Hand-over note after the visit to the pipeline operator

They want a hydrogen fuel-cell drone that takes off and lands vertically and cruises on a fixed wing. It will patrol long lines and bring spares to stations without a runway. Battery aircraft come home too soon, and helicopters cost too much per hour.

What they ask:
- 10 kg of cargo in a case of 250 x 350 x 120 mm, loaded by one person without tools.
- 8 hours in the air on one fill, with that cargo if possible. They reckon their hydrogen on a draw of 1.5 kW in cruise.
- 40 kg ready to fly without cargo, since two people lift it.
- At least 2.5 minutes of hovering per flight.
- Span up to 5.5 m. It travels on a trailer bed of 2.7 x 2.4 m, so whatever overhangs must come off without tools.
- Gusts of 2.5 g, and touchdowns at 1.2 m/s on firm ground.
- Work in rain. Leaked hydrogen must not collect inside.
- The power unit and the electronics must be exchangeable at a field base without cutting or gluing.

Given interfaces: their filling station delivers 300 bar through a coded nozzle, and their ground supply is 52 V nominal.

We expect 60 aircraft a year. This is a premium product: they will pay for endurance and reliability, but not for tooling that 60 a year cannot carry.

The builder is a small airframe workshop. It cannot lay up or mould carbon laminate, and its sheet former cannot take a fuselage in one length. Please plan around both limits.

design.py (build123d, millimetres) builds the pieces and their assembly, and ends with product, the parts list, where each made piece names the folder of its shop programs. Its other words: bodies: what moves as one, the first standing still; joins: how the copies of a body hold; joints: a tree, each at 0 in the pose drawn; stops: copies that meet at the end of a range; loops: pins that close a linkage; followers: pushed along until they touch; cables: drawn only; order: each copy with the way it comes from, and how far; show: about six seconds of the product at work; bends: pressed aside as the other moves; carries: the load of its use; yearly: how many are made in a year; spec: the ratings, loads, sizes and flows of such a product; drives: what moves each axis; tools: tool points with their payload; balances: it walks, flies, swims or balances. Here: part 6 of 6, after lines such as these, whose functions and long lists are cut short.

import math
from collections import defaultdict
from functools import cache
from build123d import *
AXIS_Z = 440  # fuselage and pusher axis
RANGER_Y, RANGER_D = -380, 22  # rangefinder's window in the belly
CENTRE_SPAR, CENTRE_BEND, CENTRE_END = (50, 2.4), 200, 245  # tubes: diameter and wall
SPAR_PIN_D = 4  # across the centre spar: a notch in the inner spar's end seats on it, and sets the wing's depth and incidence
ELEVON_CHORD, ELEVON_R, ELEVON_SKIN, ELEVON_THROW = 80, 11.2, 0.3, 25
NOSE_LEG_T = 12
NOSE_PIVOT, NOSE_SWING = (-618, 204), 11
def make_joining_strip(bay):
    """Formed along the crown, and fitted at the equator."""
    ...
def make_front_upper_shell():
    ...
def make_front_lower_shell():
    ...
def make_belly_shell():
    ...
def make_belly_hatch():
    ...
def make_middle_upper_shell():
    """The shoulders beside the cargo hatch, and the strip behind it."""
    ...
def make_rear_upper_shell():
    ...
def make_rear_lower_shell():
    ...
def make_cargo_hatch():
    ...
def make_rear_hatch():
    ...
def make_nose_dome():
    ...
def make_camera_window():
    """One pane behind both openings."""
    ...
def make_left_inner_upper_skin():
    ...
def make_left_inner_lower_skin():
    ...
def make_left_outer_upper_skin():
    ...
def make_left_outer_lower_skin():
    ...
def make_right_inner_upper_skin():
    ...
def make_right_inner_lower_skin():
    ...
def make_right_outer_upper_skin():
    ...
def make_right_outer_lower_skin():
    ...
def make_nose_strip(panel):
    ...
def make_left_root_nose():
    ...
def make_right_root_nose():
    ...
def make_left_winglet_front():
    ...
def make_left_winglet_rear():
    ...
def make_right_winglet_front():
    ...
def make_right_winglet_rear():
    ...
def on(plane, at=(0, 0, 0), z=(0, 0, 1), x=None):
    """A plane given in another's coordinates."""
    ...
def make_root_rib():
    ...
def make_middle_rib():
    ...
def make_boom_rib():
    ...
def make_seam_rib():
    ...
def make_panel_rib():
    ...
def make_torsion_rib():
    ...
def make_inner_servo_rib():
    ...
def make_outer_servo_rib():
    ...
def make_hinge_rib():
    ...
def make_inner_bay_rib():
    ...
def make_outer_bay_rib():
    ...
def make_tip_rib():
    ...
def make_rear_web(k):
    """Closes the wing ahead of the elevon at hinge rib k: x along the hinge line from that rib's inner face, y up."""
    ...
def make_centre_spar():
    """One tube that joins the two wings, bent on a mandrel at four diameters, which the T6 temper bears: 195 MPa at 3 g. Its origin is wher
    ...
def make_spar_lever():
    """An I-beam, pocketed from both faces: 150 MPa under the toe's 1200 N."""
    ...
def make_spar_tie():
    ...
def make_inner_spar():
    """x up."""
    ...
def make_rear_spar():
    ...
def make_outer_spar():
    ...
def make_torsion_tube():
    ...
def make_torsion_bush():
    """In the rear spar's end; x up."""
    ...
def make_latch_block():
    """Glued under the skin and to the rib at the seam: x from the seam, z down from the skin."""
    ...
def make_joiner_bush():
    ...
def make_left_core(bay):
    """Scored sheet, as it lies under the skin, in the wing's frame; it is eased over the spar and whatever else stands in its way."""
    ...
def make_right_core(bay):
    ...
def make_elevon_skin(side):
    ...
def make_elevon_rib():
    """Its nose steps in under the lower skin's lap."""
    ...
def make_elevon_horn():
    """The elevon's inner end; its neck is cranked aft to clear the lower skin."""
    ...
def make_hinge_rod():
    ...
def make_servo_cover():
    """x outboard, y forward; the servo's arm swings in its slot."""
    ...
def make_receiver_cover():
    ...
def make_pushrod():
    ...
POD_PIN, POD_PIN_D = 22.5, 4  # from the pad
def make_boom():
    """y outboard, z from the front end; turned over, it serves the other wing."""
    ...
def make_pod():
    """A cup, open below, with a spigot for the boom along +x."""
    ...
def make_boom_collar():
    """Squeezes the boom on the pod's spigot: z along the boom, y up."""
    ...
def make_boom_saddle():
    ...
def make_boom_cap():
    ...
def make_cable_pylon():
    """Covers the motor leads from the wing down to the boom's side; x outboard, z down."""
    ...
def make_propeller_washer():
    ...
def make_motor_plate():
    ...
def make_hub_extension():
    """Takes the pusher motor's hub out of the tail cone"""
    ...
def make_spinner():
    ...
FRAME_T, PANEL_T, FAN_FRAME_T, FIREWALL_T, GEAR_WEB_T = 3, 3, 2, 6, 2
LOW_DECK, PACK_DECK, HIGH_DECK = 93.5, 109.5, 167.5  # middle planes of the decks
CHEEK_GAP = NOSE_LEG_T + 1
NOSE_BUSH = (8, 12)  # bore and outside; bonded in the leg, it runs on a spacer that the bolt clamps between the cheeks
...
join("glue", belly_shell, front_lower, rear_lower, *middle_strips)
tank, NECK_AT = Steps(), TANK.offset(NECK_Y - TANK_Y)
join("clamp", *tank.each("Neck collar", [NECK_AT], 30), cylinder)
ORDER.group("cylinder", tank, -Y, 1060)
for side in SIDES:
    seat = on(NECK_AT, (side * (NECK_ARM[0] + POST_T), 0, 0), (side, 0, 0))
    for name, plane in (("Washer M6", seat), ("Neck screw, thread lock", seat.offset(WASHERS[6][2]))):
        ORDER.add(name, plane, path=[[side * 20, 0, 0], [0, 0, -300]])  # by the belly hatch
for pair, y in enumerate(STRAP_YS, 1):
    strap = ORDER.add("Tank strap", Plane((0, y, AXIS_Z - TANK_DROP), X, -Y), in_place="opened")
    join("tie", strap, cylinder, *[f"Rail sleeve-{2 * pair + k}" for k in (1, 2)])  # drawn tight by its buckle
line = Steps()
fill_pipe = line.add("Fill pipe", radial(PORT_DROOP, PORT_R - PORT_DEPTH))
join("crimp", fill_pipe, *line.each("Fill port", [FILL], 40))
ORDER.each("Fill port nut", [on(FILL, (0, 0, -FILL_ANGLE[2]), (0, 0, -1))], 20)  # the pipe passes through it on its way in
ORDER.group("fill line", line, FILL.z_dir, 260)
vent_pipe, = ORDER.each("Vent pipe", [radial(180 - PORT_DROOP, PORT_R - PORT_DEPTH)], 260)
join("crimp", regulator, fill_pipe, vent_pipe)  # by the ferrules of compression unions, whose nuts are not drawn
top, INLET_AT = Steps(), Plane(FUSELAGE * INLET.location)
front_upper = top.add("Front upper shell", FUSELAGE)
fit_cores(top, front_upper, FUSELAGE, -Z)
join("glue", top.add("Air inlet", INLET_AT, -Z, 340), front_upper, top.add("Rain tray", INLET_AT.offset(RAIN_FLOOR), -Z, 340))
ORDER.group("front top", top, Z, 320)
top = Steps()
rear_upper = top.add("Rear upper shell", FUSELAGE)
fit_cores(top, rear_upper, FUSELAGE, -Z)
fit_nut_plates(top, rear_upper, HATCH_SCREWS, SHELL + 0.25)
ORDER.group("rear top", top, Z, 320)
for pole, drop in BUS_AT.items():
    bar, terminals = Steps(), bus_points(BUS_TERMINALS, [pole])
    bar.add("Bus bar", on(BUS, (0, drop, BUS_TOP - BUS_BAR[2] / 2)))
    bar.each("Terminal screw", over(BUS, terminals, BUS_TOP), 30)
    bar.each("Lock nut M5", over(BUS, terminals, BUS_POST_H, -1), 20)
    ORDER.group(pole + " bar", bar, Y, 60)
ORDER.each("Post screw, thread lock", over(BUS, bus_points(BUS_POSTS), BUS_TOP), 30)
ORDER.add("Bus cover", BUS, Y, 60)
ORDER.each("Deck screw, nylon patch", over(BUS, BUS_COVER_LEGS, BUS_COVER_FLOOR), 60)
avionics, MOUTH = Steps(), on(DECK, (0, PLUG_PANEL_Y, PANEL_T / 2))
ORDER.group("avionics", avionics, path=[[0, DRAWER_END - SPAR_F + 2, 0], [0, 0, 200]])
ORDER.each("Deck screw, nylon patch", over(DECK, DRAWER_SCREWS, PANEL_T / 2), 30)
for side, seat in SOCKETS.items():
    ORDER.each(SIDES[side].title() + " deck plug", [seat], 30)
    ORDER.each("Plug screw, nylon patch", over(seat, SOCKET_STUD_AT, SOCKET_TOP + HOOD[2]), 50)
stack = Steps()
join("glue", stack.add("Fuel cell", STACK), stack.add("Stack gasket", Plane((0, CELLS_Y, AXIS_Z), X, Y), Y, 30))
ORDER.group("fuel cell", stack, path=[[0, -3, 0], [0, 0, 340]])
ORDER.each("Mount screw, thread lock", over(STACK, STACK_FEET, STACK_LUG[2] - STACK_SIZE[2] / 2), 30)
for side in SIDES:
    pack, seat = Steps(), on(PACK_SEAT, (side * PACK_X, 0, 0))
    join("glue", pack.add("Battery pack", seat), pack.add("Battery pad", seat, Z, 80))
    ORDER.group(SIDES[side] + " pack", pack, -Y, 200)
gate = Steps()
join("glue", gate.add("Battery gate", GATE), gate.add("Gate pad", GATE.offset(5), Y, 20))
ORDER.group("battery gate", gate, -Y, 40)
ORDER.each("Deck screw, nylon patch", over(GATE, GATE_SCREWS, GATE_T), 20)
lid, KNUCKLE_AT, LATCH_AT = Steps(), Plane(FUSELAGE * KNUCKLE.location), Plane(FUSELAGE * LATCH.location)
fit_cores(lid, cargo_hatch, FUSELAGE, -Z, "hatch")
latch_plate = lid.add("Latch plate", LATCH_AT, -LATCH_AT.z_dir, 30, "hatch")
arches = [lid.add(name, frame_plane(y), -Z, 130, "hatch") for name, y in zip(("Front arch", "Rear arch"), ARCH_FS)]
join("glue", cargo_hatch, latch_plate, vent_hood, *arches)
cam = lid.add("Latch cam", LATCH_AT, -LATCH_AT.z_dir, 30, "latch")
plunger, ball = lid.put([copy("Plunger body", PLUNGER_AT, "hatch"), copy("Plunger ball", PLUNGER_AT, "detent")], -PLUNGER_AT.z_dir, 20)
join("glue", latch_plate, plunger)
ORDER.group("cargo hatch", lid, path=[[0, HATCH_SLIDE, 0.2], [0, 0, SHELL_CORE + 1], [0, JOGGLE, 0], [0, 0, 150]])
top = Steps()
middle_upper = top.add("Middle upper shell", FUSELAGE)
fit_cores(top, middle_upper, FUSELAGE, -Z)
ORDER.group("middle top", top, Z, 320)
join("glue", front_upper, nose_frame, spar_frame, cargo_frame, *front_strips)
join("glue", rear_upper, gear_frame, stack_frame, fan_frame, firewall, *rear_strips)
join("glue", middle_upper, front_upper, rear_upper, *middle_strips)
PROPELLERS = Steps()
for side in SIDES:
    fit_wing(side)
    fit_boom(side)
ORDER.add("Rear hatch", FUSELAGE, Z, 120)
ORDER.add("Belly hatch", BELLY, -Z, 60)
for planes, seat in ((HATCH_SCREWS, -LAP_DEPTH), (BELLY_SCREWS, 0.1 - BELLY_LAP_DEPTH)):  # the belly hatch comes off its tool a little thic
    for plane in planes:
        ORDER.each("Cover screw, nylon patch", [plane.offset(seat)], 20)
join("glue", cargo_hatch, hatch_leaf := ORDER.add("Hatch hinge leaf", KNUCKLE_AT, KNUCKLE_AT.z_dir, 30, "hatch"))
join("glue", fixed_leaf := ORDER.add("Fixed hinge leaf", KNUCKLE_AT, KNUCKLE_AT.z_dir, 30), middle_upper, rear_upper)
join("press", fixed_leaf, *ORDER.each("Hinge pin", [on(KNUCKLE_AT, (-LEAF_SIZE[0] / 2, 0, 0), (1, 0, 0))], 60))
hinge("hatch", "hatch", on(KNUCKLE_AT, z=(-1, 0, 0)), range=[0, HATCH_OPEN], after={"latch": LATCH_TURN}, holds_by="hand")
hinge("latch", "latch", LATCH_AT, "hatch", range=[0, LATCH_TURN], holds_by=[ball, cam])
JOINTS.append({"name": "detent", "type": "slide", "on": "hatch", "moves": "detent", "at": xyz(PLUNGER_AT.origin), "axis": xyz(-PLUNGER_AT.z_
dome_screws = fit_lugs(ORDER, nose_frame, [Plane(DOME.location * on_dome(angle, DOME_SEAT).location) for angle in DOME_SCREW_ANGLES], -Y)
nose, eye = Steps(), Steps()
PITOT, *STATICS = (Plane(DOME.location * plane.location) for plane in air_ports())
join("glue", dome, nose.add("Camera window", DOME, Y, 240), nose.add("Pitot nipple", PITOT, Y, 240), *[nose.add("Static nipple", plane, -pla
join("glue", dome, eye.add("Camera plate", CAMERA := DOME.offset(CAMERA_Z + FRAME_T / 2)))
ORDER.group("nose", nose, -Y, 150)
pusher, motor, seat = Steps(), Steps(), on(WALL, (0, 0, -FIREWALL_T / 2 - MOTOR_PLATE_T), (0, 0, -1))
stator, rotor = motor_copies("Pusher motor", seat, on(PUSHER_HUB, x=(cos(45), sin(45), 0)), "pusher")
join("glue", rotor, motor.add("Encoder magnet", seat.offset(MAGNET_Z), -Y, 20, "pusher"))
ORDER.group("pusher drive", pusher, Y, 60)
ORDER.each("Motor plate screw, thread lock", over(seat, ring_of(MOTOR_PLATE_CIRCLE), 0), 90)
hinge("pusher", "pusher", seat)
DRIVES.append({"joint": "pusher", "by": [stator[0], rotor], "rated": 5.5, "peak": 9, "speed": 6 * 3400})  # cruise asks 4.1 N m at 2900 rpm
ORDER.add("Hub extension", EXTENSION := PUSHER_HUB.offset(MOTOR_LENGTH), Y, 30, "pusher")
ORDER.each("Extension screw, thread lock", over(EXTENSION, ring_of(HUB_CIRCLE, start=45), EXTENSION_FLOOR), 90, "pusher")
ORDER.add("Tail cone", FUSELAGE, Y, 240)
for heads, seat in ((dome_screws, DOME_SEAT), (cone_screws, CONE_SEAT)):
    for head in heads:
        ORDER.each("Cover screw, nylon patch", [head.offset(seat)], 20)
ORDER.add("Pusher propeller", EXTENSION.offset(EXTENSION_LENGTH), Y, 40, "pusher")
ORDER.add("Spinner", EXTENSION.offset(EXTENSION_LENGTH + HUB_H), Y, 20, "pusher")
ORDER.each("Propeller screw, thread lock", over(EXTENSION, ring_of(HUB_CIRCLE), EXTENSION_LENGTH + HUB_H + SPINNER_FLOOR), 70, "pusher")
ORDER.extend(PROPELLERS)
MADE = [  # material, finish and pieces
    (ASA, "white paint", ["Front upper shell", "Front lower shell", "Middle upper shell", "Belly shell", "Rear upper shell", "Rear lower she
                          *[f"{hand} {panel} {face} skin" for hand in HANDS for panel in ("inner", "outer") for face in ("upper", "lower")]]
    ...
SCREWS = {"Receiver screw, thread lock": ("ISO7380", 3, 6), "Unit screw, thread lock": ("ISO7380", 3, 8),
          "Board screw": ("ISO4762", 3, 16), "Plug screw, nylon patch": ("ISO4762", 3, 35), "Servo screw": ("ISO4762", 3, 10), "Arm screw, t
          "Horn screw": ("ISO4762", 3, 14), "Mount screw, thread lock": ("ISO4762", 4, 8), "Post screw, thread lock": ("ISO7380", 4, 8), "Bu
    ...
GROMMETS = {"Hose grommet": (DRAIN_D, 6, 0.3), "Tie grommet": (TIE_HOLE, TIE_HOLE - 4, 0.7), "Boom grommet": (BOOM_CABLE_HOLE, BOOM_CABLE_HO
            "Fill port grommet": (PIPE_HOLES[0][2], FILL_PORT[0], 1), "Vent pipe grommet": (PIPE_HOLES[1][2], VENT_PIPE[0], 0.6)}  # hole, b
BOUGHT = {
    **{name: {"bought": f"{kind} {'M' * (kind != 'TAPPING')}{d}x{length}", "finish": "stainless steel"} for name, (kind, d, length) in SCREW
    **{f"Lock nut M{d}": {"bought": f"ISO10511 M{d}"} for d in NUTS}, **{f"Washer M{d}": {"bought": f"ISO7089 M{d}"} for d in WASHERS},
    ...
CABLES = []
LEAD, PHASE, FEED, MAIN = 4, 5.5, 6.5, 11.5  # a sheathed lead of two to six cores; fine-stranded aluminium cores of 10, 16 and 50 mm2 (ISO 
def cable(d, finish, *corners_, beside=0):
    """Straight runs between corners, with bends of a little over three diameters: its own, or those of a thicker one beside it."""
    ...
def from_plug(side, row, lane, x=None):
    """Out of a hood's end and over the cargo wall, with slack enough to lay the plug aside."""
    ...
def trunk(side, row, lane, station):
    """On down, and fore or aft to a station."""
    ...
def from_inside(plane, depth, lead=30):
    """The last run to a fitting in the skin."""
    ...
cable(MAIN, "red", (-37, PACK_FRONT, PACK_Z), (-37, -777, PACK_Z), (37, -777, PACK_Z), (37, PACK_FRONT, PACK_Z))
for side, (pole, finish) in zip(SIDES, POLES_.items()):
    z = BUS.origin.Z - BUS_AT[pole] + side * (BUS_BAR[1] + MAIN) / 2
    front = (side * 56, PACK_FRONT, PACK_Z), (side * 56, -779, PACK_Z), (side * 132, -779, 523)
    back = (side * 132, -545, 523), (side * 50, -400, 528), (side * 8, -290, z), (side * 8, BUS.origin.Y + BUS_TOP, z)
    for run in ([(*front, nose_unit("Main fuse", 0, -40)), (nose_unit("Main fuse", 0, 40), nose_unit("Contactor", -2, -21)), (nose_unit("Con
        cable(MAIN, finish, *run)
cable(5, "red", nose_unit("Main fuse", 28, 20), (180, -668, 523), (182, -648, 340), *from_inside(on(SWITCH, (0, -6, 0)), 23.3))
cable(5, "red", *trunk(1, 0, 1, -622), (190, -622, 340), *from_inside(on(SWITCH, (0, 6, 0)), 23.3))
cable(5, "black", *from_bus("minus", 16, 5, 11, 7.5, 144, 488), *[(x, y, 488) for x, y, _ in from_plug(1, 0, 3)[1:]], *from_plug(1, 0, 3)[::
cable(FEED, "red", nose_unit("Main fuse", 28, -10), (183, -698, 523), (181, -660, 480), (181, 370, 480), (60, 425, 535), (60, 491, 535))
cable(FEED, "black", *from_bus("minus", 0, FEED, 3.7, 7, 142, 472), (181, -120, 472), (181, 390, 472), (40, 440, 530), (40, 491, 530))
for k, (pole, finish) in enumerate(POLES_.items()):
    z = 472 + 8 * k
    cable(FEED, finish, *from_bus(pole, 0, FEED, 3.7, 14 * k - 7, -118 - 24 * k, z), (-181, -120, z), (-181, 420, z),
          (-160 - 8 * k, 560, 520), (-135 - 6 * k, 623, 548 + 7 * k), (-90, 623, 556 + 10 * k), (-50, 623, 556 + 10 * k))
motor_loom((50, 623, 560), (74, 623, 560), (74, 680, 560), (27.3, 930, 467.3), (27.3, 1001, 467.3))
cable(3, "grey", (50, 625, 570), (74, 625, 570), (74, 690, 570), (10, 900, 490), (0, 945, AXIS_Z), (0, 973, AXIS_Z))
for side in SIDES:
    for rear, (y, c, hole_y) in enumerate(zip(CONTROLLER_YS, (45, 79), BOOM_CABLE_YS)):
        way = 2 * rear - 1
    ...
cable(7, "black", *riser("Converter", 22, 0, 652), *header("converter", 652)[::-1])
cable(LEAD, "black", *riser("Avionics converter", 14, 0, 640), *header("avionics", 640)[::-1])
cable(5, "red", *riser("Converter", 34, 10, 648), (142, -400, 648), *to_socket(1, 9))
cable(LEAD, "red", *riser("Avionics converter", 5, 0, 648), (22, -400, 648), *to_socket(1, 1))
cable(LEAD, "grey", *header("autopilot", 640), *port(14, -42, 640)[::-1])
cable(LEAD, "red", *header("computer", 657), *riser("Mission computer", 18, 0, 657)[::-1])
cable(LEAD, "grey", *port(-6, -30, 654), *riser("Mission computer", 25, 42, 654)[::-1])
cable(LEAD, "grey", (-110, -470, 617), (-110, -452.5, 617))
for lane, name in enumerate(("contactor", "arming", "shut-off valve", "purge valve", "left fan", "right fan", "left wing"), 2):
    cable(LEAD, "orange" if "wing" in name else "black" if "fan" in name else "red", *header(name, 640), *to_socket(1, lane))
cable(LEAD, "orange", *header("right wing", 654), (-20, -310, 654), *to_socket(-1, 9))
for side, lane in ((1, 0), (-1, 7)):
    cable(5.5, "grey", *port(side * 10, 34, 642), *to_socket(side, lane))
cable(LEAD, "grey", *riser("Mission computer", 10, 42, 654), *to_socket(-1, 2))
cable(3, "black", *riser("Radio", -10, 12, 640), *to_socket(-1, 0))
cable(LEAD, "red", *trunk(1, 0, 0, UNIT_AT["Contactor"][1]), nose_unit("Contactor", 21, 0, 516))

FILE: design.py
cable(LEAD, "red", *trunk(1, 1, 0, -680), (170, -684, 340), *from_inside(CHIN_AT["Arming socket"], 20))
cable(LEAD, "grey", *trunk(1, 1, 1, -400), (196, -400, 320), (60, RANGER_Y, 175), (15, RANGER_Y, 162))
cable(LEAD, "red", *trunk(1, 1, 3, 180), (-40, 185, 485), radial(240, 86).origin, radial(240, 56).origin)
cable(LEAD, "red", *trunk(1, 2, 2, 440), (196, 490, 440), (156, 550, 410), (156, 583, 400))
for lane, z, end in ((3, 507, [(150, 656, 440), (121.8, 656, 440)]), (4, 513, [(-FAN_X, 656, 520), (-FAN_X, 656, 499.8)])):
    cable(LEAD, "black", *trunk(1, 2, lane, 420), (150, 590, z), (150, 656, z), *end)

# From the right plug
AIR_DATA = on(CAMERA, (*AIR_DATA_AT, -FRAME_T / 2 - UNITS["Air data sensor"][0][2]), (0, 0, -1))
start = from_plug(-1, 0, 0, 192)
cable(LEAD, "grey", *start, (-192, -240, start[0][2]), (-125, -226, 703), (-90, -226, AXIS_Z + CROWN_DETECTOR_AT[1]))
cable(3, "black", *trunk(-1, 0, 1, -260), (-190, -260, 320), (-60, -290, 200), *from_inside(CHIN_AT["Antenna"], 12))
cable(LEAD, "grey", *trunk(-1, 1, 0, -560), (-156, -740, 500), (-150, -775, 500), (-6, -825, 473), (-6, -861.3, 473))
cable(LEAD, "grey", *trunk(-1, 1, 1, -560), (-156, -740, 494), *from_inside(on(AIR_DATA, (0, -6, 0), (0, 0, -1)), 0))
for lane, end in enumerate(([(-20, 420, 535), (-20, 491, 535)], [(-150, 560, 540), (-80, 600, 600), (-50, 627, 606), (-20, 627, 606)],
                            [(-160, 560, 530), (-100, 600, 580), (-20, 596, 580), (-20, 611, 580)]), 2):
    cable(LEAD, "grey", *trunk(-1, 2, lane, 370 + 10 * lane), *end)
cable(LEAD, "grey", radial(300, 40).origin, radial(300, 75).origin, (0, 400, 535), (0, 491, 535))

# Hydrogen at 0.9 bar: regulator to the top of the stack; bottom of the stack, purge valve, overboard
cable(6, "blue", REGULATOR.offset(84).origin, REGULATOR.offset(120).origin, (-170, 400, 470), (-170, 506, 492), (-142, 506, 492))
cable(6, "blue", (142, 506, 388), (168, 506, 388), (164, 560, 366), (164, 625, 366), (164, 625, 389))
cable(6, "blue", (153, 625, 389), (153, 625, 342), (90, 600, 295), *from_inside(DRAIN, -2, 40))

# Rain from the tray under the inlet, and ram air and still air to the air data sensor
SPOUT = on(INLET_AT.offset(RAIN_FLOOR), RAIN_SPOUT, (1, 0, 0))
cable(6, "clear", *from_inside(SPOUT, 0)[::-1], (-110, -650, 645), (-195, -650, 520), (-195, -650, 360), *from_inside(CHIN_AT["Rain drain"], -2, 40))
for k, (plane, lead, *way) in enumerate(((STATICS[1], 20), (PITOT, 130, (-70, -815, 440)), (STATICS[0], 30, (-40, -795, 440)))):
    cable(4, "clear", *from_inside(plane, 12, lead)[::-1], *way, *from_inside(on(AIR_DATA, (8 * k - 8, 4, 0), (0, 0, -1)), 0))

# The hatch's two check cords hang in the cargo bay, and come taut at 105 deg
for side in SIDES:
    (x, z), (y, level) = cord_eye(side), CORD_AT
    CABLES.append({"d": 2, "finish": "white fabric", "through": [["airframe", [side * DECK_X, y, AXIS_Z + level], [-side * 0.4, 0.85, -0.35]],
                                                                ["hatch", [x, 183, 620], [0, 0.1, 1]],
                                                                ["hatch", xyz((x, ARCH_FS[1] + FRAME_T / 2, AXIS_Z + z)), [0, -0.9, 0.45]]]})

SPIN = {joint["name"]: 1440 for joint in JOINTS if joint["name"].endswith("rotor")}
SERVOS = [drive["joint"] for drive in DRIVES if drive["joint"].endswith("servo")]

if __name__ == "__main__":
    assembly = Compound(children=[
        *[place * make_centre_spar() for place in PLACES["Centre spar"]],  # Centre spar
        *[place * make_pin(SPAR_PIN_D, CENTRE_SPAR[0], 2.4) for place in PLACES["Spar pin"]],  # Spar pin
        *[place * make_side_frame() for place in PLACES["Side frame"]],  # Side frame
        *[place * make_deck_runner() for place in PLACES["Deck runner"]],  # Deck runner
        *[place * make_spar_lever() for place in PLACES["Spar lever"]],  # Spar lever
        *[place * make_spar_frame() for place in PLACES["Spar frame"]],  # Spar frame
        *[place * make_tank_rail() for place in PLACES["Tank rail"]],  # Tank rail
        *[place * make_ring(RAIL[0] + 0.05, *SLEEVE) for place in PLACES["Rail sleeve"]],  # Rail sleeve
        *[place * make_cargo_frame() for place in PLACES["Cargo frame"]],  # Cargo frame
        *[place * make_unit("Hydrogen detector") for place in PLACES["Hydrogen detector"]],  # Hydrogen detector
        *[place * make_screw(*SCREWS["Unit screw, thread lock"]) for place in PLACES["Unit screw, thread lock"]],  # Unit screw, thread lock
        *[place * make_toe_plate() for place in PLACES["Toe plate"]],  # Toe plate
        *[place * make_nut_plate() for place in PLACES["Nut plate"]],  # Nut plate
        *[place * make_cargo_floor() for place in PLACES["Cargo floor"]],  # Cargo floor
        *[place * make_cargo_wall() for place in PLACES["Cargo wall"]],  # Cargo wall
        *[place * make_unit("Motor controller") for place in PLACES["Motor controller"]],  # Motor controller
        *[place * make_gear_frame() for place in PLACES["Gear frame"]],  # Gear frame
        *[place * make_fill_port_doubler() for place in PLACES["Fill port doubler"]],  # Fill port doubler
        *[place * make_fill_port_bracket() for place in PLACES["Fill port bracket"]],  # Fill port bracket
        *[place * make_ring(*WASHERS[5]) for place in PLACES["Washer M5"]],  # Washer M5
        *[place * make_screw(*SCREWS["Bracket screw"]) for place in PLACES["Bracket screw"]],  # Bracket screw
        *[place * make_gear_web() for place in PLACES["Gear web"]],  # Gear web
        *[place * make_neck_post() for place in PLACES["Neck post"]],  # Neck post
        *[place * make_battery_deck() for place in PLACES["Battery deck"]],  # Battery deck
        *[place * make_battery_holder() for place in PLACES["Battery holder"]],  # Battery holder
        *[place * make_screw(*SCREWS["Button screw M4 x 10"]) for place in PLACES["Button screw M4 x 10"]],  # Button screw M4 x 10
        *[place * make_lock_nut(4) for place in PLACES["Lock nut M4"]],  # Lock nut M4
        *[place * make_nose_leg_bridge() for place in PLACES["Nose leg bridge"]],  # Nose leg bridge
        *[place * make_nose_leg_cheek() for place in PLACES["Nose leg cheek"]],  # Nose leg cheek
        *[place * make_nose_frame() for place in PLACES["Nose frame"]],  # Nose frame
        *[place * make_nose_leg_yoke() for place in PLACES["Nose leg yoke"]],  # Nose leg yoke
        *[place * make_power_tray() for place in PLACES["Power tray"]],  # Power tray
        *[place * make_rubber_mount() for place in PLACES["Rubber mount"]],  # Rubber mount
        *[place * make_stack_frame() for place in PLACES["Stack frame"]],  # Stack frame
        *[place * make_fan_frame() for place in PLACES["Fan frame"]],  # Fan frame
        *[place * make_unit("Gas valve") for place in PLACES["Gas valve"]],  # Gas valve
        *[place * make_fan_case() for place in PLACES["Fan case"]],  # Fan case
        *[place * make_fan_wheel() for place in PLACES["Fan wheel"]],  # Fan wheel
        *[place * make_screw(*SCREWS["Fan screw"]) for place in PLACES["Fan screw"]],  # Fan screw
        *[place * make_fan_shroud() for place in PLACES["Fan shroud"]],  # Fan shroud
        *[place * make_screw(*SCREWS["Tapping screw"]) for place in PLACES["Tapping screw"]],  # Tapping screw
        *[place * make_left_leg() for place in PLACES["Left leg"]],  # Left leg
        *[place * make_leg_cover() for place in PLACES["Leg cover"]],  # Leg cover
        *[place * make_leg_cap("nose") for place in PLACES["Leg nose"]],  # Leg nose
        *[place * make_leg_cap("tail") for place in PLACES["Leg tail"]],  # Leg tail
        *[place * make_foot() for place in PLACES["Foot"]],  # Foot
        *[place * make_screw(*SCREWS["Foot screw, nylon patch"]) for place in PLACES["Foot screw, nylon patch"]],  # Foot screw, nylon patch
        *[place * make_right_leg() for place in PLACES["Right leg"]],  # Right leg
        *[place * make_screw(*SCREWS["Leg screw, thread lock"]) for place in PLACES["Leg screw, thread lock"]],  # Leg screw, thread lock
        *[place * make_nose_leg() for place in PLACES["Nose leg"]],  # Nose leg
        *[place * make_nose_leg_buffer() for place in PLACES["Nose leg buffer"]],  # Nose leg buffer
        *[place * make_ring(NOSE_BUSH[0] + 0.06, NOSE_BUSH[1], NOSE_LEG_T) for place in PLACES["Nose leg bush"]],  # Nose leg bush
        *[place * make_ring(6.2, NOSE_BUSH[0], CHEEK_GAP) for place in PLACES["Nose leg spacer"]],  # Nose leg spacer
        *[place * make_ring(*WASHERS[6]) for place in PLACES["Washer M6"]],  # Washer M6
        *[place * make_screw(*SCREWS["Nose leg bolt"]) for place in PLACES["Nose leg bolt"]],  # Nose leg bolt
        *[place * make_lock_nut(6) for place in PLACES["Lock nut M6"]],  # Lock nut M6
        *[place * make_joining_strip("Front") for place in PLACES["Front joining strip"]],  # Front joining strip
        *[place * make_joining_strip("Rear") for place in PLACES["Rear joining strip"]],  # Rear joining strip
        *[place * make_front_lower_shell() for place in PLACES["Front lower shell"]],  # Front lower shell
        *[place * make_rangefinder() for place in PLACES["Rangefinder"]],  # Rangefinder
        *[place * make_arming_socket() for place in PLACES["Arming socket"]],  # Arming socket
        *[place * make_arming_plug() for place in PLACES["Arming plug"]],  # Arming plug
        *[place * make_main_switch() for place in PLACES["Main switch"]],  # Main switch
        *[place * make_antenna() for place in PLACES["Antenna"]],  # Antenna
        *[place * make_grommet(*GROMMETS["Hose grommet"][:2]) for place in PLACES["Hose grommet"]],  # Hose grommet
        *[place * make_nose_shoe() for place in PLACES["Nose shoe"]],  # Nose shoe
        *[place * make_rear_lower_shell() for place in PLACES["Rear lower shell"]],  # Rear lower shell
        *[place * make_belly_shell() for place in PLACES["Belly shell"]],  # Belly shell
        *[place * make_joining_strip("Middle") for place in PLACES["Middle joining strip"]],  # Middle joining strip
        *[place * make_grommet(*GROMMETS["Fill port grommet"][:2]) for place in PLACES["Fill port grommet"]],  # Fill port grommet
        *[place * make_grommet(*GROMMETS["Vent pipe grommet"][:2]) for place in PLACES["Vent pipe grommet"]],  # Vent pipe grommet
        *[place * make_firewall() for place in PLACES["Firewall"]],  # Firewall
        *[place * make_cover_lug() for place in PLACES["Cover lug"]],  # Cover lug
        *[place * make_insert() for place in PLACES["Insert"]],  # Insert
        *[place * make_cylinder() for place in PLACES["Hydrogen cylinder"]],  # Hydrogen cylinder
        *[place * make_neck_collar() for place in PLACES["Neck collar"]],  # Neck collar
        *[place * make_screw(*SCREWS["Collar screw, nylon patch"]) for place in PLACES["Collar screw, nylon patch"]],  # Collar screw, nylon patch
        *[place * make_screw(*SCREWS["Neck screw, thread lock"]) for place in PLACES["Neck screw, thread lock"]],  # Neck screw, thread lock
        *[place * make_regulator() for place in PLACES["Regulator"]],  # Regulator
        *[place * make_tank_strap() for place in PLACES["Tank strap"]],  # Tank strap
        *[place * make_fill_pipe() for place in PLACES["Fill pipe"]],  # Fill pipe
        *[place * make_vent_pipe() for place in PLACES["Vent pipe"]],  # Vent pipe
        *[place * make_fill_port() for place in PLACES["Fill port"]],  # Fill port
        *[place * make_jam_nut(FILL_SHANK[0], *FILL_NUT) for place in PLACES["Fill port nut"]],  # Fill port nut
        *[place * make_front_upper_shell() for place in PLACES["Front upper shell"]],  # Front upper shell
        *[place * make_air_inlet() for place in PLACES["Air inlet"]],  # Air inlet
        *[place * make_rain_tray() for place in PLACES["Rain tray"]],  # Rain tray
        *[place * make_rear_upper_shell() for place in PLACES["Rear upper shell"]],  # Rear upper shell
        *[place * make_avionics_deck() for place in PLACES["Avionics deck"]],  # Avionics deck
        *[place * make_unit("Main fuse") for place in PLACES["Main fuse"]],  # Main fuse
        *[place * make_unit("Contactor") for place in PLACES["Contactor"]],  # Contactor
        *[place * make_unit("Converter") for place in PLACES["Converter"]],  # Converter
        *[place * make_unit("Avionics converter") for place in PLACES["Avionics converter"]],  # Avionics converter
        *[place * make_plug_panel() for place in PLACES["Plug panel"]],  # Plug panel
        *[place * make_deck_socket() for place in PLACES["Left deck socket"]],  # Left deck socket
        *[place * make_deck_socket() for place in PLACES["Right deck socket"]],  # Right deck socket
        *[place * make_deck_plug() for place in PLACES["Left deck plug"]],  # Left deck plug
        *[place * make_deck_plug() for place in PLACES["Right deck plug"]],  # Right deck plug
        *[place * make_screw(*SCREWS["Plug screw, nylon patch"]) for place in PLACES["Plug screw, nylon patch"]],  # Plug screw, nylon patch
        *[place * make_unit("Autopilot") for place in PLACES["Autopilot"]],  # Autopilot
        *[place * make_unit("Mission computer") for place in PLACES["Mission computer"]],  # Mission computer
        *[place * make_unit("Radio") for place in PLACES["Radio"]],  # Radio
        *[place * make_bus_post() for place in PLACES["Bus post"]],  # Bus post
        *[place * make_screw(*SCREWS["Post screw, thread lock"]) for place in PLACES["Post screw, thread lock"]],  # Post screw, thread lock
        *[place * make_bus_bar() for place in PLACES["Bus bar"]],  # Bus bar
        *[place * make_screw(*SCREWS["Terminal screw"]) for place in PLACES["Terminal screw"]],  # Terminal screw
        *[place * make_lock_nut(5) for place in PLACES["Lock nut M5"]],  # Lock nut M5
        *[place * make_bus_cover() for place in PLACES["Bus cover"]],  # Bus cover
        *[place * make_ring(3.2, 6, 6) for place in PLACES["Board spacer"]],  # Board spacer
        *[place * make_power_board() for place in PLACES["Power board"]],  # Power board
        *[place * make_screw(*SCREWS["Board screw"]) for place in PLACES["Board screw"]],  # Board screw
        *[place * make_lock_nut(3) for place in PLACES["Lock nut M3"]],  # Lock nut M3
        *[place * make_screw(*SCREWS["Deck screw, nylon patch"]) for place in PLACES["Deck screw, nylon patch"]],  # Deck screw, nylon patch
        *[place * make_fuel_cell() for place in PLACES["Fuel cell"]],  # Fuel cell
        *[place * make_stack_gasket() for place in PLACES["Stack gasket"]],  # Stack gasket
        *[place * make_screw(*SCREWS["Mount screw, thread lock"]) for place in PLACES["Mount screw, thread lock"]],  # Mount screw, thread lock
        *[place * make_battery_pack() for place in PLACES["Battery pack"]],  # Battery pack
        *[place * make_battery_pad() for place in PLACES["Battery pad"]],  # Battery pad
        *[place * make_battery_gate() for place in PLACES["Battery gate"]],  # Battery gate
        *[place * make_gate_pad() for place in PLACES["Gate pad"]],  # Gate pad
        *[place * make_cargo_hatch() for place in PLACES["Cargo hatch"]],  # Cargo hatch
        *[place * make_latch_plate() for place in PLACES["Latch plate"]],  # Latch plate
        *[place * make_vent_hood() for place in PLACES["Vent hood"]],  # Vent hood
        *[place * make_front_arch() for place in PLACES["Front arch"]],  # Front arch
        *[place * make_rear_arch() for place in PLACES["Rear arch"]],  # Rear arch
        *[place * make_o_ring() for place in PLACES["Latch ring"]],  # Latch ring
        *[place * make_latch_handle() for place in PLACES["Latch handle"]],  # Latch handle
        *[place * make_latch_cam() for place in PLACES["Latch cam"]],  # Latch cam
        *[place * make_plunger_body() for place in PLACES["Plunger body"]],  # Plunger body
        *[place * make_plunger_ball() for place in PLACES["Plunger ball"]],  # Plunger ball
        *[place * make_middle_upper_shell() for place in PLACES["Middle upper shell"]],  # Middle upper shell
        *[place * make_shell_core("Upper nose") for place in PLACES["Upper nose core"]],  # Upper nose core
        *[place * make_shell_core("Upper front") for place in PLACES["Upper front core"]],  # Upper front core
        *[place * make_shell_core("Left chin") for place in PLACES["Left chin core"]],  # Left chin core
        *[place * make_shell_core("Right chin") for place in PLACES["Right chin core"]],  # Right chin core
        *[place * make_shell_core("Lower front") for place in PLACES["Lower front core"]],  # Lower front core
        *[place * make_shell_core("Right shoulder") for place in PLACES["Right shoulder core"]],  # Right shoulder core
        *[place * make_shell_core("Left shoulder") for place in PLACES["Left shoulder core"]],  # Left shoulder core
        *[place * make_shell_core("Belly") for place in PLACES["Belly core"]],  # Belly core
        *[place * make_shell_core("Front hatch") for place in PLACES["Front hatch core"]],  # Front hatch core
        *[place * make_shell_core("Middle hatch") for place in PLACES["Middle hatch core"]],  # Middle hatch core
        *[place * make_shell_core("Aft hatch") for place in PLACES["Aft hatch core"]],  # Aft hatch core
        *[place * make_shell_core("Crown") for place in PLACES["Crown core"]],  # Crown core
        *[place * make_shell_core("Upper rear") for place in PLACES["Upper rear core"]],  # Upper rear core
        *[place * make_shell_core("Upper tail") for place in PLACES["Upper tail core"]],  # Upper tail core
        *[place * make_shell_core("Left flank") for place in PLACES["Left flank core"]],  # Left flank core
        *[place * make_shell_core("Keel") for place in PLACES["Keel core"]],  # Keel core
        *[place * make_shell_core("Right flank") for place in PLACES["Right flank core"]],  # Right flank core
        *[place * make_shell_core("Lower rear") for place in PLACES["Lower rear core"]],  # Lower rear core
        *[place * make_shell_core("Lower tail") for place in PLACES["Lower tail core"]],  # Lower tail core
        *[place * make_inner_spar() for place in PLACES["Inner spar"]],  # Inner spar
        *[place * make_joiner_bush() for place in PLACES["Joiner bush"]],  # Joiner bush
        *[place * make_root_rib() for place in PLACES["Root rib"]],  # Root rib
        *[place * make_middle_rib() for place in PLACES["Middle rib"]],  # Middle rib
        *[place * make_boom_rib() for place in PLACES["Boom rib"]],  # Boom rib
        *[place * make_spar_tie() for place in PLACES["Spar tie"]],  # Spar tie
        *[place * make_grommet(*GROMMETS["Tie grommet"][:2]) for place in PLACES["Tie grommet"]],  # Tie grommet
        *[place * make_seam_rib() for place in PLACES["Seam rib"]],  # Seam rib
        *[place * make_rear_spar() for place in PLACES["Rear spar"]],  # Rear spar
        *[place * make_torsion_bush() for place in PLACES["Torsion bush"]],  # Torsion bush
        *[place * make_seam_connector(False) for place in PLACES["Seam socket"]],  # Seam socket
        *[place * make_left_inner_upper_skin() for place in PLACES["Left inner upper skin"]],  # Left inner upper skin
        *[place * make_left_core("root") for place in PLACES["Left root core"]],  # Left root core
        *[place * make_left_core("middle") for place in PLACES["Left middle core"]],  # Left middle core
        *[place * make_left_core("boom") for place in PLACES["Left boom core"]],  # Left boom core
        *[place * make_nose_strip("inner") for place in PLACES["Inner nose strip"]],  # Inner nose strip
        *[place * make_left_root_nose() for place in PLACES["Left root nose"]],  # Left root nose
        *[place * make_latch_block() for place in PLACES["Latch block"]],  # Latch block
        *[place * make_left_inner_lower_skin() for place in PLACES["Left inner lower skin"]],  # Left inner lower skin
        *[place * make_cable_pylon() for place in PLACES["Cable pylon"]],  # Cable pylon
        *[place * make_outer_spar() for place in PLACES["Outer spar"]],  # Outer spar
        *[place * make_torsion_rib() for place in PLACES["Torsion rib"]],  # Torsion rib
        *[place * make_panel_rib() for place in PLACES["Panel rib"]],  # Panel rib
        *[place * make_torsion_tube() for place in PLACES["Torsion tube"]],  # Torsion tube
        *[place * make_seam_connector(True) for place in PLACES["Seam plug"]],  # Seam plug
        *[place * make_inner_servo_rib() for place in PLACES["Inner servo rib"]],  # Inner servo rib
        *[place * make_inner_bay_rib() for place in PLACES["Inner bay rib"]],  # Inner bay rib
        *[place * make_outer_servo_rib() for place in PLACES["Outer servo rib"]],  # Outer servo rib
        *[place * make_outer_bay_rib() for place in PLACES["Outer bay rib"]],  # Outer bay rib
        *[place * make_hinge_rib() for place in PLACES["Hinge rib"]],  # Hinge rib
        *[place * make_servo_case() for place in PLACES["Servo case"]],  # Servo case
        *[place * make_servo_output() for place in PLACES["Servo output"]],  # Servo output
        *[place * make_screw(*SCREWS["Servo screw"]) for place in PLACES["Servo screw"]],  # Servo screw
        *[place * make_servo_arm() for place in PLACES["Servo arm"]],  # Servo arm
        *[place * make_elevon_skin(-1) for place in PLACES["Elevon lower skin"]],  # Elevon lower skin
        *[place * make_elevon_rib() for place in PLACES["Elevon rib"]],  # Elevon rib
        *[place * make_elevon_skin(1) for place in PLACES["Elevon skin"]],  # Elevon skin
        *[place * make_elevon_horn() for place in PLACES["Elevon horn"]],  # Elevon horn

        *[place * make_pushrod() for place in PLACES["Pushrod"]],  # Pushrod
        *[place * make_rod_end() for place in PLACES["Rod end"]],  # Rod end
        *[place * make_rod_end_ball() for place in PLACES["Rod end ball"]],  # Rod end ball
        *[place * make_jam_nut() for place in PLACES["Jam nut"]],  # Jam nut
        *[place * make_screw(*SCREWS["Arm screw, thread lock"]) for place in PLACES["Arm screw, thread lock"]],  # Arm screw, thread lock
        *[place * make_screw(*SCREWS["Horn screw"]) for place in PLACES["Horn screw"]],  # Horn screw
        *[place * make_rear_web(0) for place in PLACES["Rear web"]],  # Rear web
        *[place * make_rear_web(1) for place in PLACES["Outer rear web"]],  # Outer rear web
        *[place * make_hinge_rod() for place in PLACES["Hinge rod"]],  # Hinge rod
        *[place * make_left_outer_upper_skin() for place in PLACES["Left outer upper skin"]],  # Left outer upper skin
        *[place * make_left_core("panel") for place in PLACES["Left panel core"]],  # Left panel core
        *[place * make_left_core("torsion") for place in PLACES["Left torsion core"]],  # Left torsion core
        *[place * make_left_core("inner servo") for place in PLACES["Left inner servo core"]],  # Left inner servo core
        *[place * make_left_core("inner bay") for place in PLACES["Left inner bay core"]],  # Left inner bay core
        *[place * make_left_core("outer servo") for place in PLACES["Left outer servo core"]],  # Left outer servo core
        *[place * make_left_core("outer bay") for place in PLACES["Left outer bay core"]],  # Left outer bay core
        *[place * make_left_core("hinge") for place in PLACES["Left hinge core"]],  # Left hinge core
        *[place * make_nose_strip("outer") for place in PLACES["Outer nose strip"]],  # Outer nose strip
        *[place * make_left_outer_lower_skin() for place in PLACES["Left outer lower skin"]],  # Left outer lower skin
        *[place * make_servo_cover() for place in PLACES["Servo cover"]],  # Servo cover
        *[place * make_receiver_cover() for place in PLACES["Receiver cover"]],  # Receiver cover
        *[place * make_unit("Satellite receiver") for place in PLACES["Satellite receiver"]],  # Satellite receiver
        *[place * make_screw(*SCREWS["Receiver screw, thread lock"]) for place in PLACES["Receiver screw, thread lock"]],  # Receiver screw, thread lock
        *[place * make_screw(*SCREWS["Cover screw, nylon patch"]) for place in PLACES["Cover screw, nylon patch"]],  # Cover screw, nylon patch
        *[place * make_tip_rib() for place in PLACES["Tip rib"]],  # Tip rib
        *[place * make_left_winglet_front() for place in PLACES["Left winglet front"]],  # Left winglet front
        *[place * make_left_winglet_rear() for place in PLACES["Left winglet rear"]],  # Left winglet rear
        *[place * make_latch_keeper() for place in PLACES["Latch keeper"]],  # Latch keeper
        *[place * make_screw(*SCREWS["Seam latch screw"]) for place in PLACES["Seam latch screw"]],  # Seam latch screw
        *[place * make_seam_latch() for place in PLACES["Seam latch"]],  # Seam latch
        *[place * make_boom_saddle() for place in PLACES["Boom saddle"]],  # Boom saddle
        *[place * make_screw(*SCREWS["Saddle screw, thread lock"]) for place in PLACES["Saddle screw, thread lock"]],  # Saddle screw, thread lock
        *[place * make_boom() for place in PLACES["Boom"]],  # Boom
        *[place * make_boom_grommet() for place in PLACES["Boom grommet"]],  # Boom grommet
        *[place * make_boom_collar() for place in PLACES["Boom collar"]],  # Boom collar
        *[place * make_pod() for place in PLACES["Pod"]],  # Pod
        *[place * make_motor_stator(LIFT_MOTOR) for place in PLACES["Lift motor stator"]],  # Lift motor stator
        *[place * make_motor_winding(LIFT_MOTOR) for place in PLACES["Lift motor winding"]],  # Lift motor winding
        *[place * make_motor_bearing() for place in PLACES["Lift motor bearing"]],  # Lift motor bearing
        *[place * make_motor_rotor(LIFT_MOTOR) for place in PLACES["Lift motor rotor"]],  # Lift motor rotor
        *[place * make_screw(*SCREWS["Lift motor screw, thread lock"]) for place in PLACES["Lift motor screw, thread lock"]],  # Lift motor screw, thread lock
        *[place * make_pin(POD_PIN_D, 50, 2.4) for place in PLACES["Pod pin"]],  # Pod pin
        *[place * make_screw(*SCREWS["Clamp screw, thread lock"]) for place in PLACES["Clamp screw, thread lock"]],  # Clamp screw, thread lock
        *[place * make_propeller(LIFT_PITCH, -1) for place in PLACES["Left-hand propeller"]],  # Left-hand propeller
        *[place * make_propeller_washer() for place in PLACES["Propeller washer"]],  # Propeller washer
        *[place * make_screw(*SCREWS["Propeller screw, thread lock"]) for place in PLACES["Propeller screw, thread lock"]],  # Propeller screw, thread lock
        *[place * make_propeller(LIFT_PITCH, 1) for place in PLACES["Right-hand propeller"]],  # Right-hand propeller
        *[place * make_screw(*SCREWS["Boom screw, nylon patch"]) for place in PLACES["Boom screw, nylon patch"]],  # Boom screw, nylon patch
        *[place * make_boom_cap() for place in PLACES["Boom cap"]],  # Boom cap
        *[place * make_right_inner_upper_skin() for place in PLACES["Right inner upper skin"]],  # Right inner upper skin
        *[place * make_right_core("root") for place in PLACES["Right root core"]],  # Right root core
        *[place * make_right_core("middle") for place in PLACES["Right middle core"]],  # Right middle core
        *[place * make_right_core("boom") for place in PLACES["Right boom core"]],  # Right boom core
        *[place * make_right_root_nose() for place in PLACES["Right root nose"]],  # Right root nose
        *[place * make_right_inner_lower_skin() for place in PLACES["Right inner lower skin"]],  # Right inner lower skin
        *[place * make_right_outer_upper_skin() for place in PLACES["Right outer upper skin"]],  # Right outer upper skin
        *[place * make_right_core("panel") for place in PLACES["Right panel core"]],  # Right panel core
        *[place * make_right_core("torsion") for place in PLACES["Right torsion core"]],  # Right torsion core
        *[place * make_right_core("inner servo") for place in PLACES["Right inner servo core"]],  # Right inner servo core
        *[place * make_right_core("inner bay") for place in PLACES["Right inner bay core"]],  # Right inner bay core
        *[place * make_right_core("outer servo") for place in PLACES["Right outer servo core"]],  # Right outer servo core
        *[place * make_right_core("outer bay") for place in PLACES["Right outer bay core"]],  # Right outer bay core
        *[place * make_right_core("hinge") for place in PLACES["Right hinge core"]],  # Right hinge core
        *[place * make_right_outer_lower_skin() for place in PLACES["Right outer lower skin"]],  # Right outer lower skin
        *[place * make_right_winglet_front() for place in PLACES["Right winglet front"]],  # Right winglet front
        *[place * make_right_winglet_rear() for place in PLACES["Right winglet rear"]],  # Right winglet rear
        *[place * make_rear_hatch() for place in PLACES["Rear hatch"]],  # Rear hatch
        *[place * make_belly_hatch() for place in PLACES["Belly hatch"]],  # Belly hatch
        *[place * make_hatch_hinge_leaf() for place in PLACES["Hatch hinge leaf"]],  # Hatch hinge leaf
        *[place * make_fixed_hinge_leaf() for place in PLACES["Fixed hinge leaf"]],  # Fixed hinge leaf
        *[place * make_pin(KNUCKLE_PIN, LEAF_SIZE[0], 1.8) for place in PLACES["Hinge pin"]],  # Hinge pin
        *[place * make_nose_dome() for place in PLACES["Nose dome"]],  # Nose dome
        *[place * make_camera_window() for place in PLACES["Camera window"]],  # Camera window
        *[place * make_pitot_nipple() for place in PLACES["Pitot nipple"]],  # Pitot nipple
        *[place * make_pitot_nipple() for place in PLACES["Static nipple"]],  # Static nipple
        *[place * make_camera_plate() for place in PLACES["Camera plate"]],  # Camera plate
        *[place * make_unit("Stereo camera") for place in PLACES["Stereo camera"]],  # Stereo camera
        *[place * make_unit("Air data sensor") for place in PLACES["Air data sensor"]],  # Air data sensor
        *[place * make_motor_plate() for place in PLACES["Motor plate"]],  # Motor plate
        *[place * make_unit("Pusher encoder") for place in PLACES["Pusher encoder"]],  # Pusher encoder
        *[place * make_motor_stator(PUSHER_MOTOR) for place in PLACES["Pusher motor stator"]],  # Pusher motor stator
        *[place * make_motor_winding(PUSHER_MOTOR) for place in PLACES["Pusher motor winding"]],  # Pusher motor winding
        *[place * make_motor_bearing() for place in PLACES["Pusher motor bearing"]],  # Pusher motor bearing
        *[place * make_motor_rotor(PUSHER_MOTOR) for place in PLACES["Pusher motor rotor"]],  # Pusher motor rotor
        *[place * make_magnet() for place in PLACES["Encoder magnet"]],  # Encoder magnet
        *[place * make_screw(*SCREWS["Pusher motor screw, thread lock"]) for place in PLACES["Pusher motor screw, thread lock"]],  # Pusher motor screw, thread lock
        *[place * make_screw(*SCREWS["Motor plate screw, thread lock"]) for place in PLACES["Motor plate screw, thread lock"]],  # Motor plate screw, thread lock
        *[place * make_hub_extension() for place in PLACES["Hub extension"]],  # Hub extension
        *[place * make_screw(*SCREWS["Extension screw, thread lock"]) for place in PLACES["Extension screw, thread lock"]],  # Extension screw, thread lock
        *[place * make_tail_cone() for place in PLACES["Tail cone"]],  # Tail cone
        *[place * make_propeller(PUSHER_PITCH, 1) for place in PLACES["Pusher propeller"]],  # Pusher propeller
        *[place * make_spinner() for place in PLACES["Spinner"]],  # Spinner
    ])

product = {
    "name": "Hydrogen VTOL fixed-wing drone H2D200",
    "yearly": 60,
    "pieces": {**{name: {"folder": name.lower().replace(" ", "_").replace("-", "_"), "material": material, "finish": finish}
                  for material, finish, names in MADE for name in names}, **BOUGHT},
    "bodies": dict(BODIES),
    "joins": JOINS,
    "joints": JOINTS,
    "followers": [{"joint": "detent", "between": [ball, cam], "toward": -1}],
    "stops": [*[{"joint": "latch", "at": at, "between": [cam, latch_plate]} for at in (0, LATCH_TURN)],
              *[{"joint": "nose leg", "at": at, "between": [nose_leg, bridge]} for at in (0, NOSE_SWING)],
              {"joint": "hatch", "at": 0, "between": [arches[0], cargo_walls[0]]},
              {"joint": "hatch", "at": HATCH_OPEN, "between": [hatch_leaf, fixed_leaf]}],  # the check cords come taut first, and take the load
    "bends": [[buffer, bridge]],
    "loops": LOOPS,
    "drives": DRIVES,
    "tools": [{"on": cargo_floor, "at": [0, 10, AXIS_Z + LOW_DECK + PANEL_T / 2], "payload_kg": 10}],
    "balances": True,
    "carries": [{"on": [cargo_floor], "newtons": 100}],
    "cables": CABLES,
    "order": ORDER,
    "show": [{"move": {"latch": LATCH_TURN}, "seconds": 0.3}, {"move": {"hatch": 100}, "seconds": 0.6}, {"move": {"hatch": 0}, "seconds": 0.6}, {"move": {"latch": 0}, "seconds": 0.3},
             {"move": SPIN, "seconds": 1.5, "steady": True},
             {"move": {**{name: 2 * turns for name, turns in SPIN.items()}, "pusher": 1080, **{name: ELEVON_THROW for name in SERVOS}}, "seconds": 1.5, "steady": True},
             {"move": {"pusher": 2160, **{name: ELEVON_THROW * (1 if name.startswith("left") else -1) for name in SERVOS}}, "seconds": 0.8, "steady": True},
             {"move": {"pusher": 3240, **{name: 0 for name in SERVOS}}, "seconds": 0.8, "steady": True}],
    # With harness, hydrogen and cargo it weighs under 57 kg as built here; the drives and fuses are rated for 60
    # Watts and hours hold with half the cargo; with all of it, it draws 1.7 kW and flies 7 h
    "spec": {"size": [4956, 2131, 752], "grams": 40000, "volts": 52, "watts": 1500, "run_hours": 8, "rpm": 3500},
}
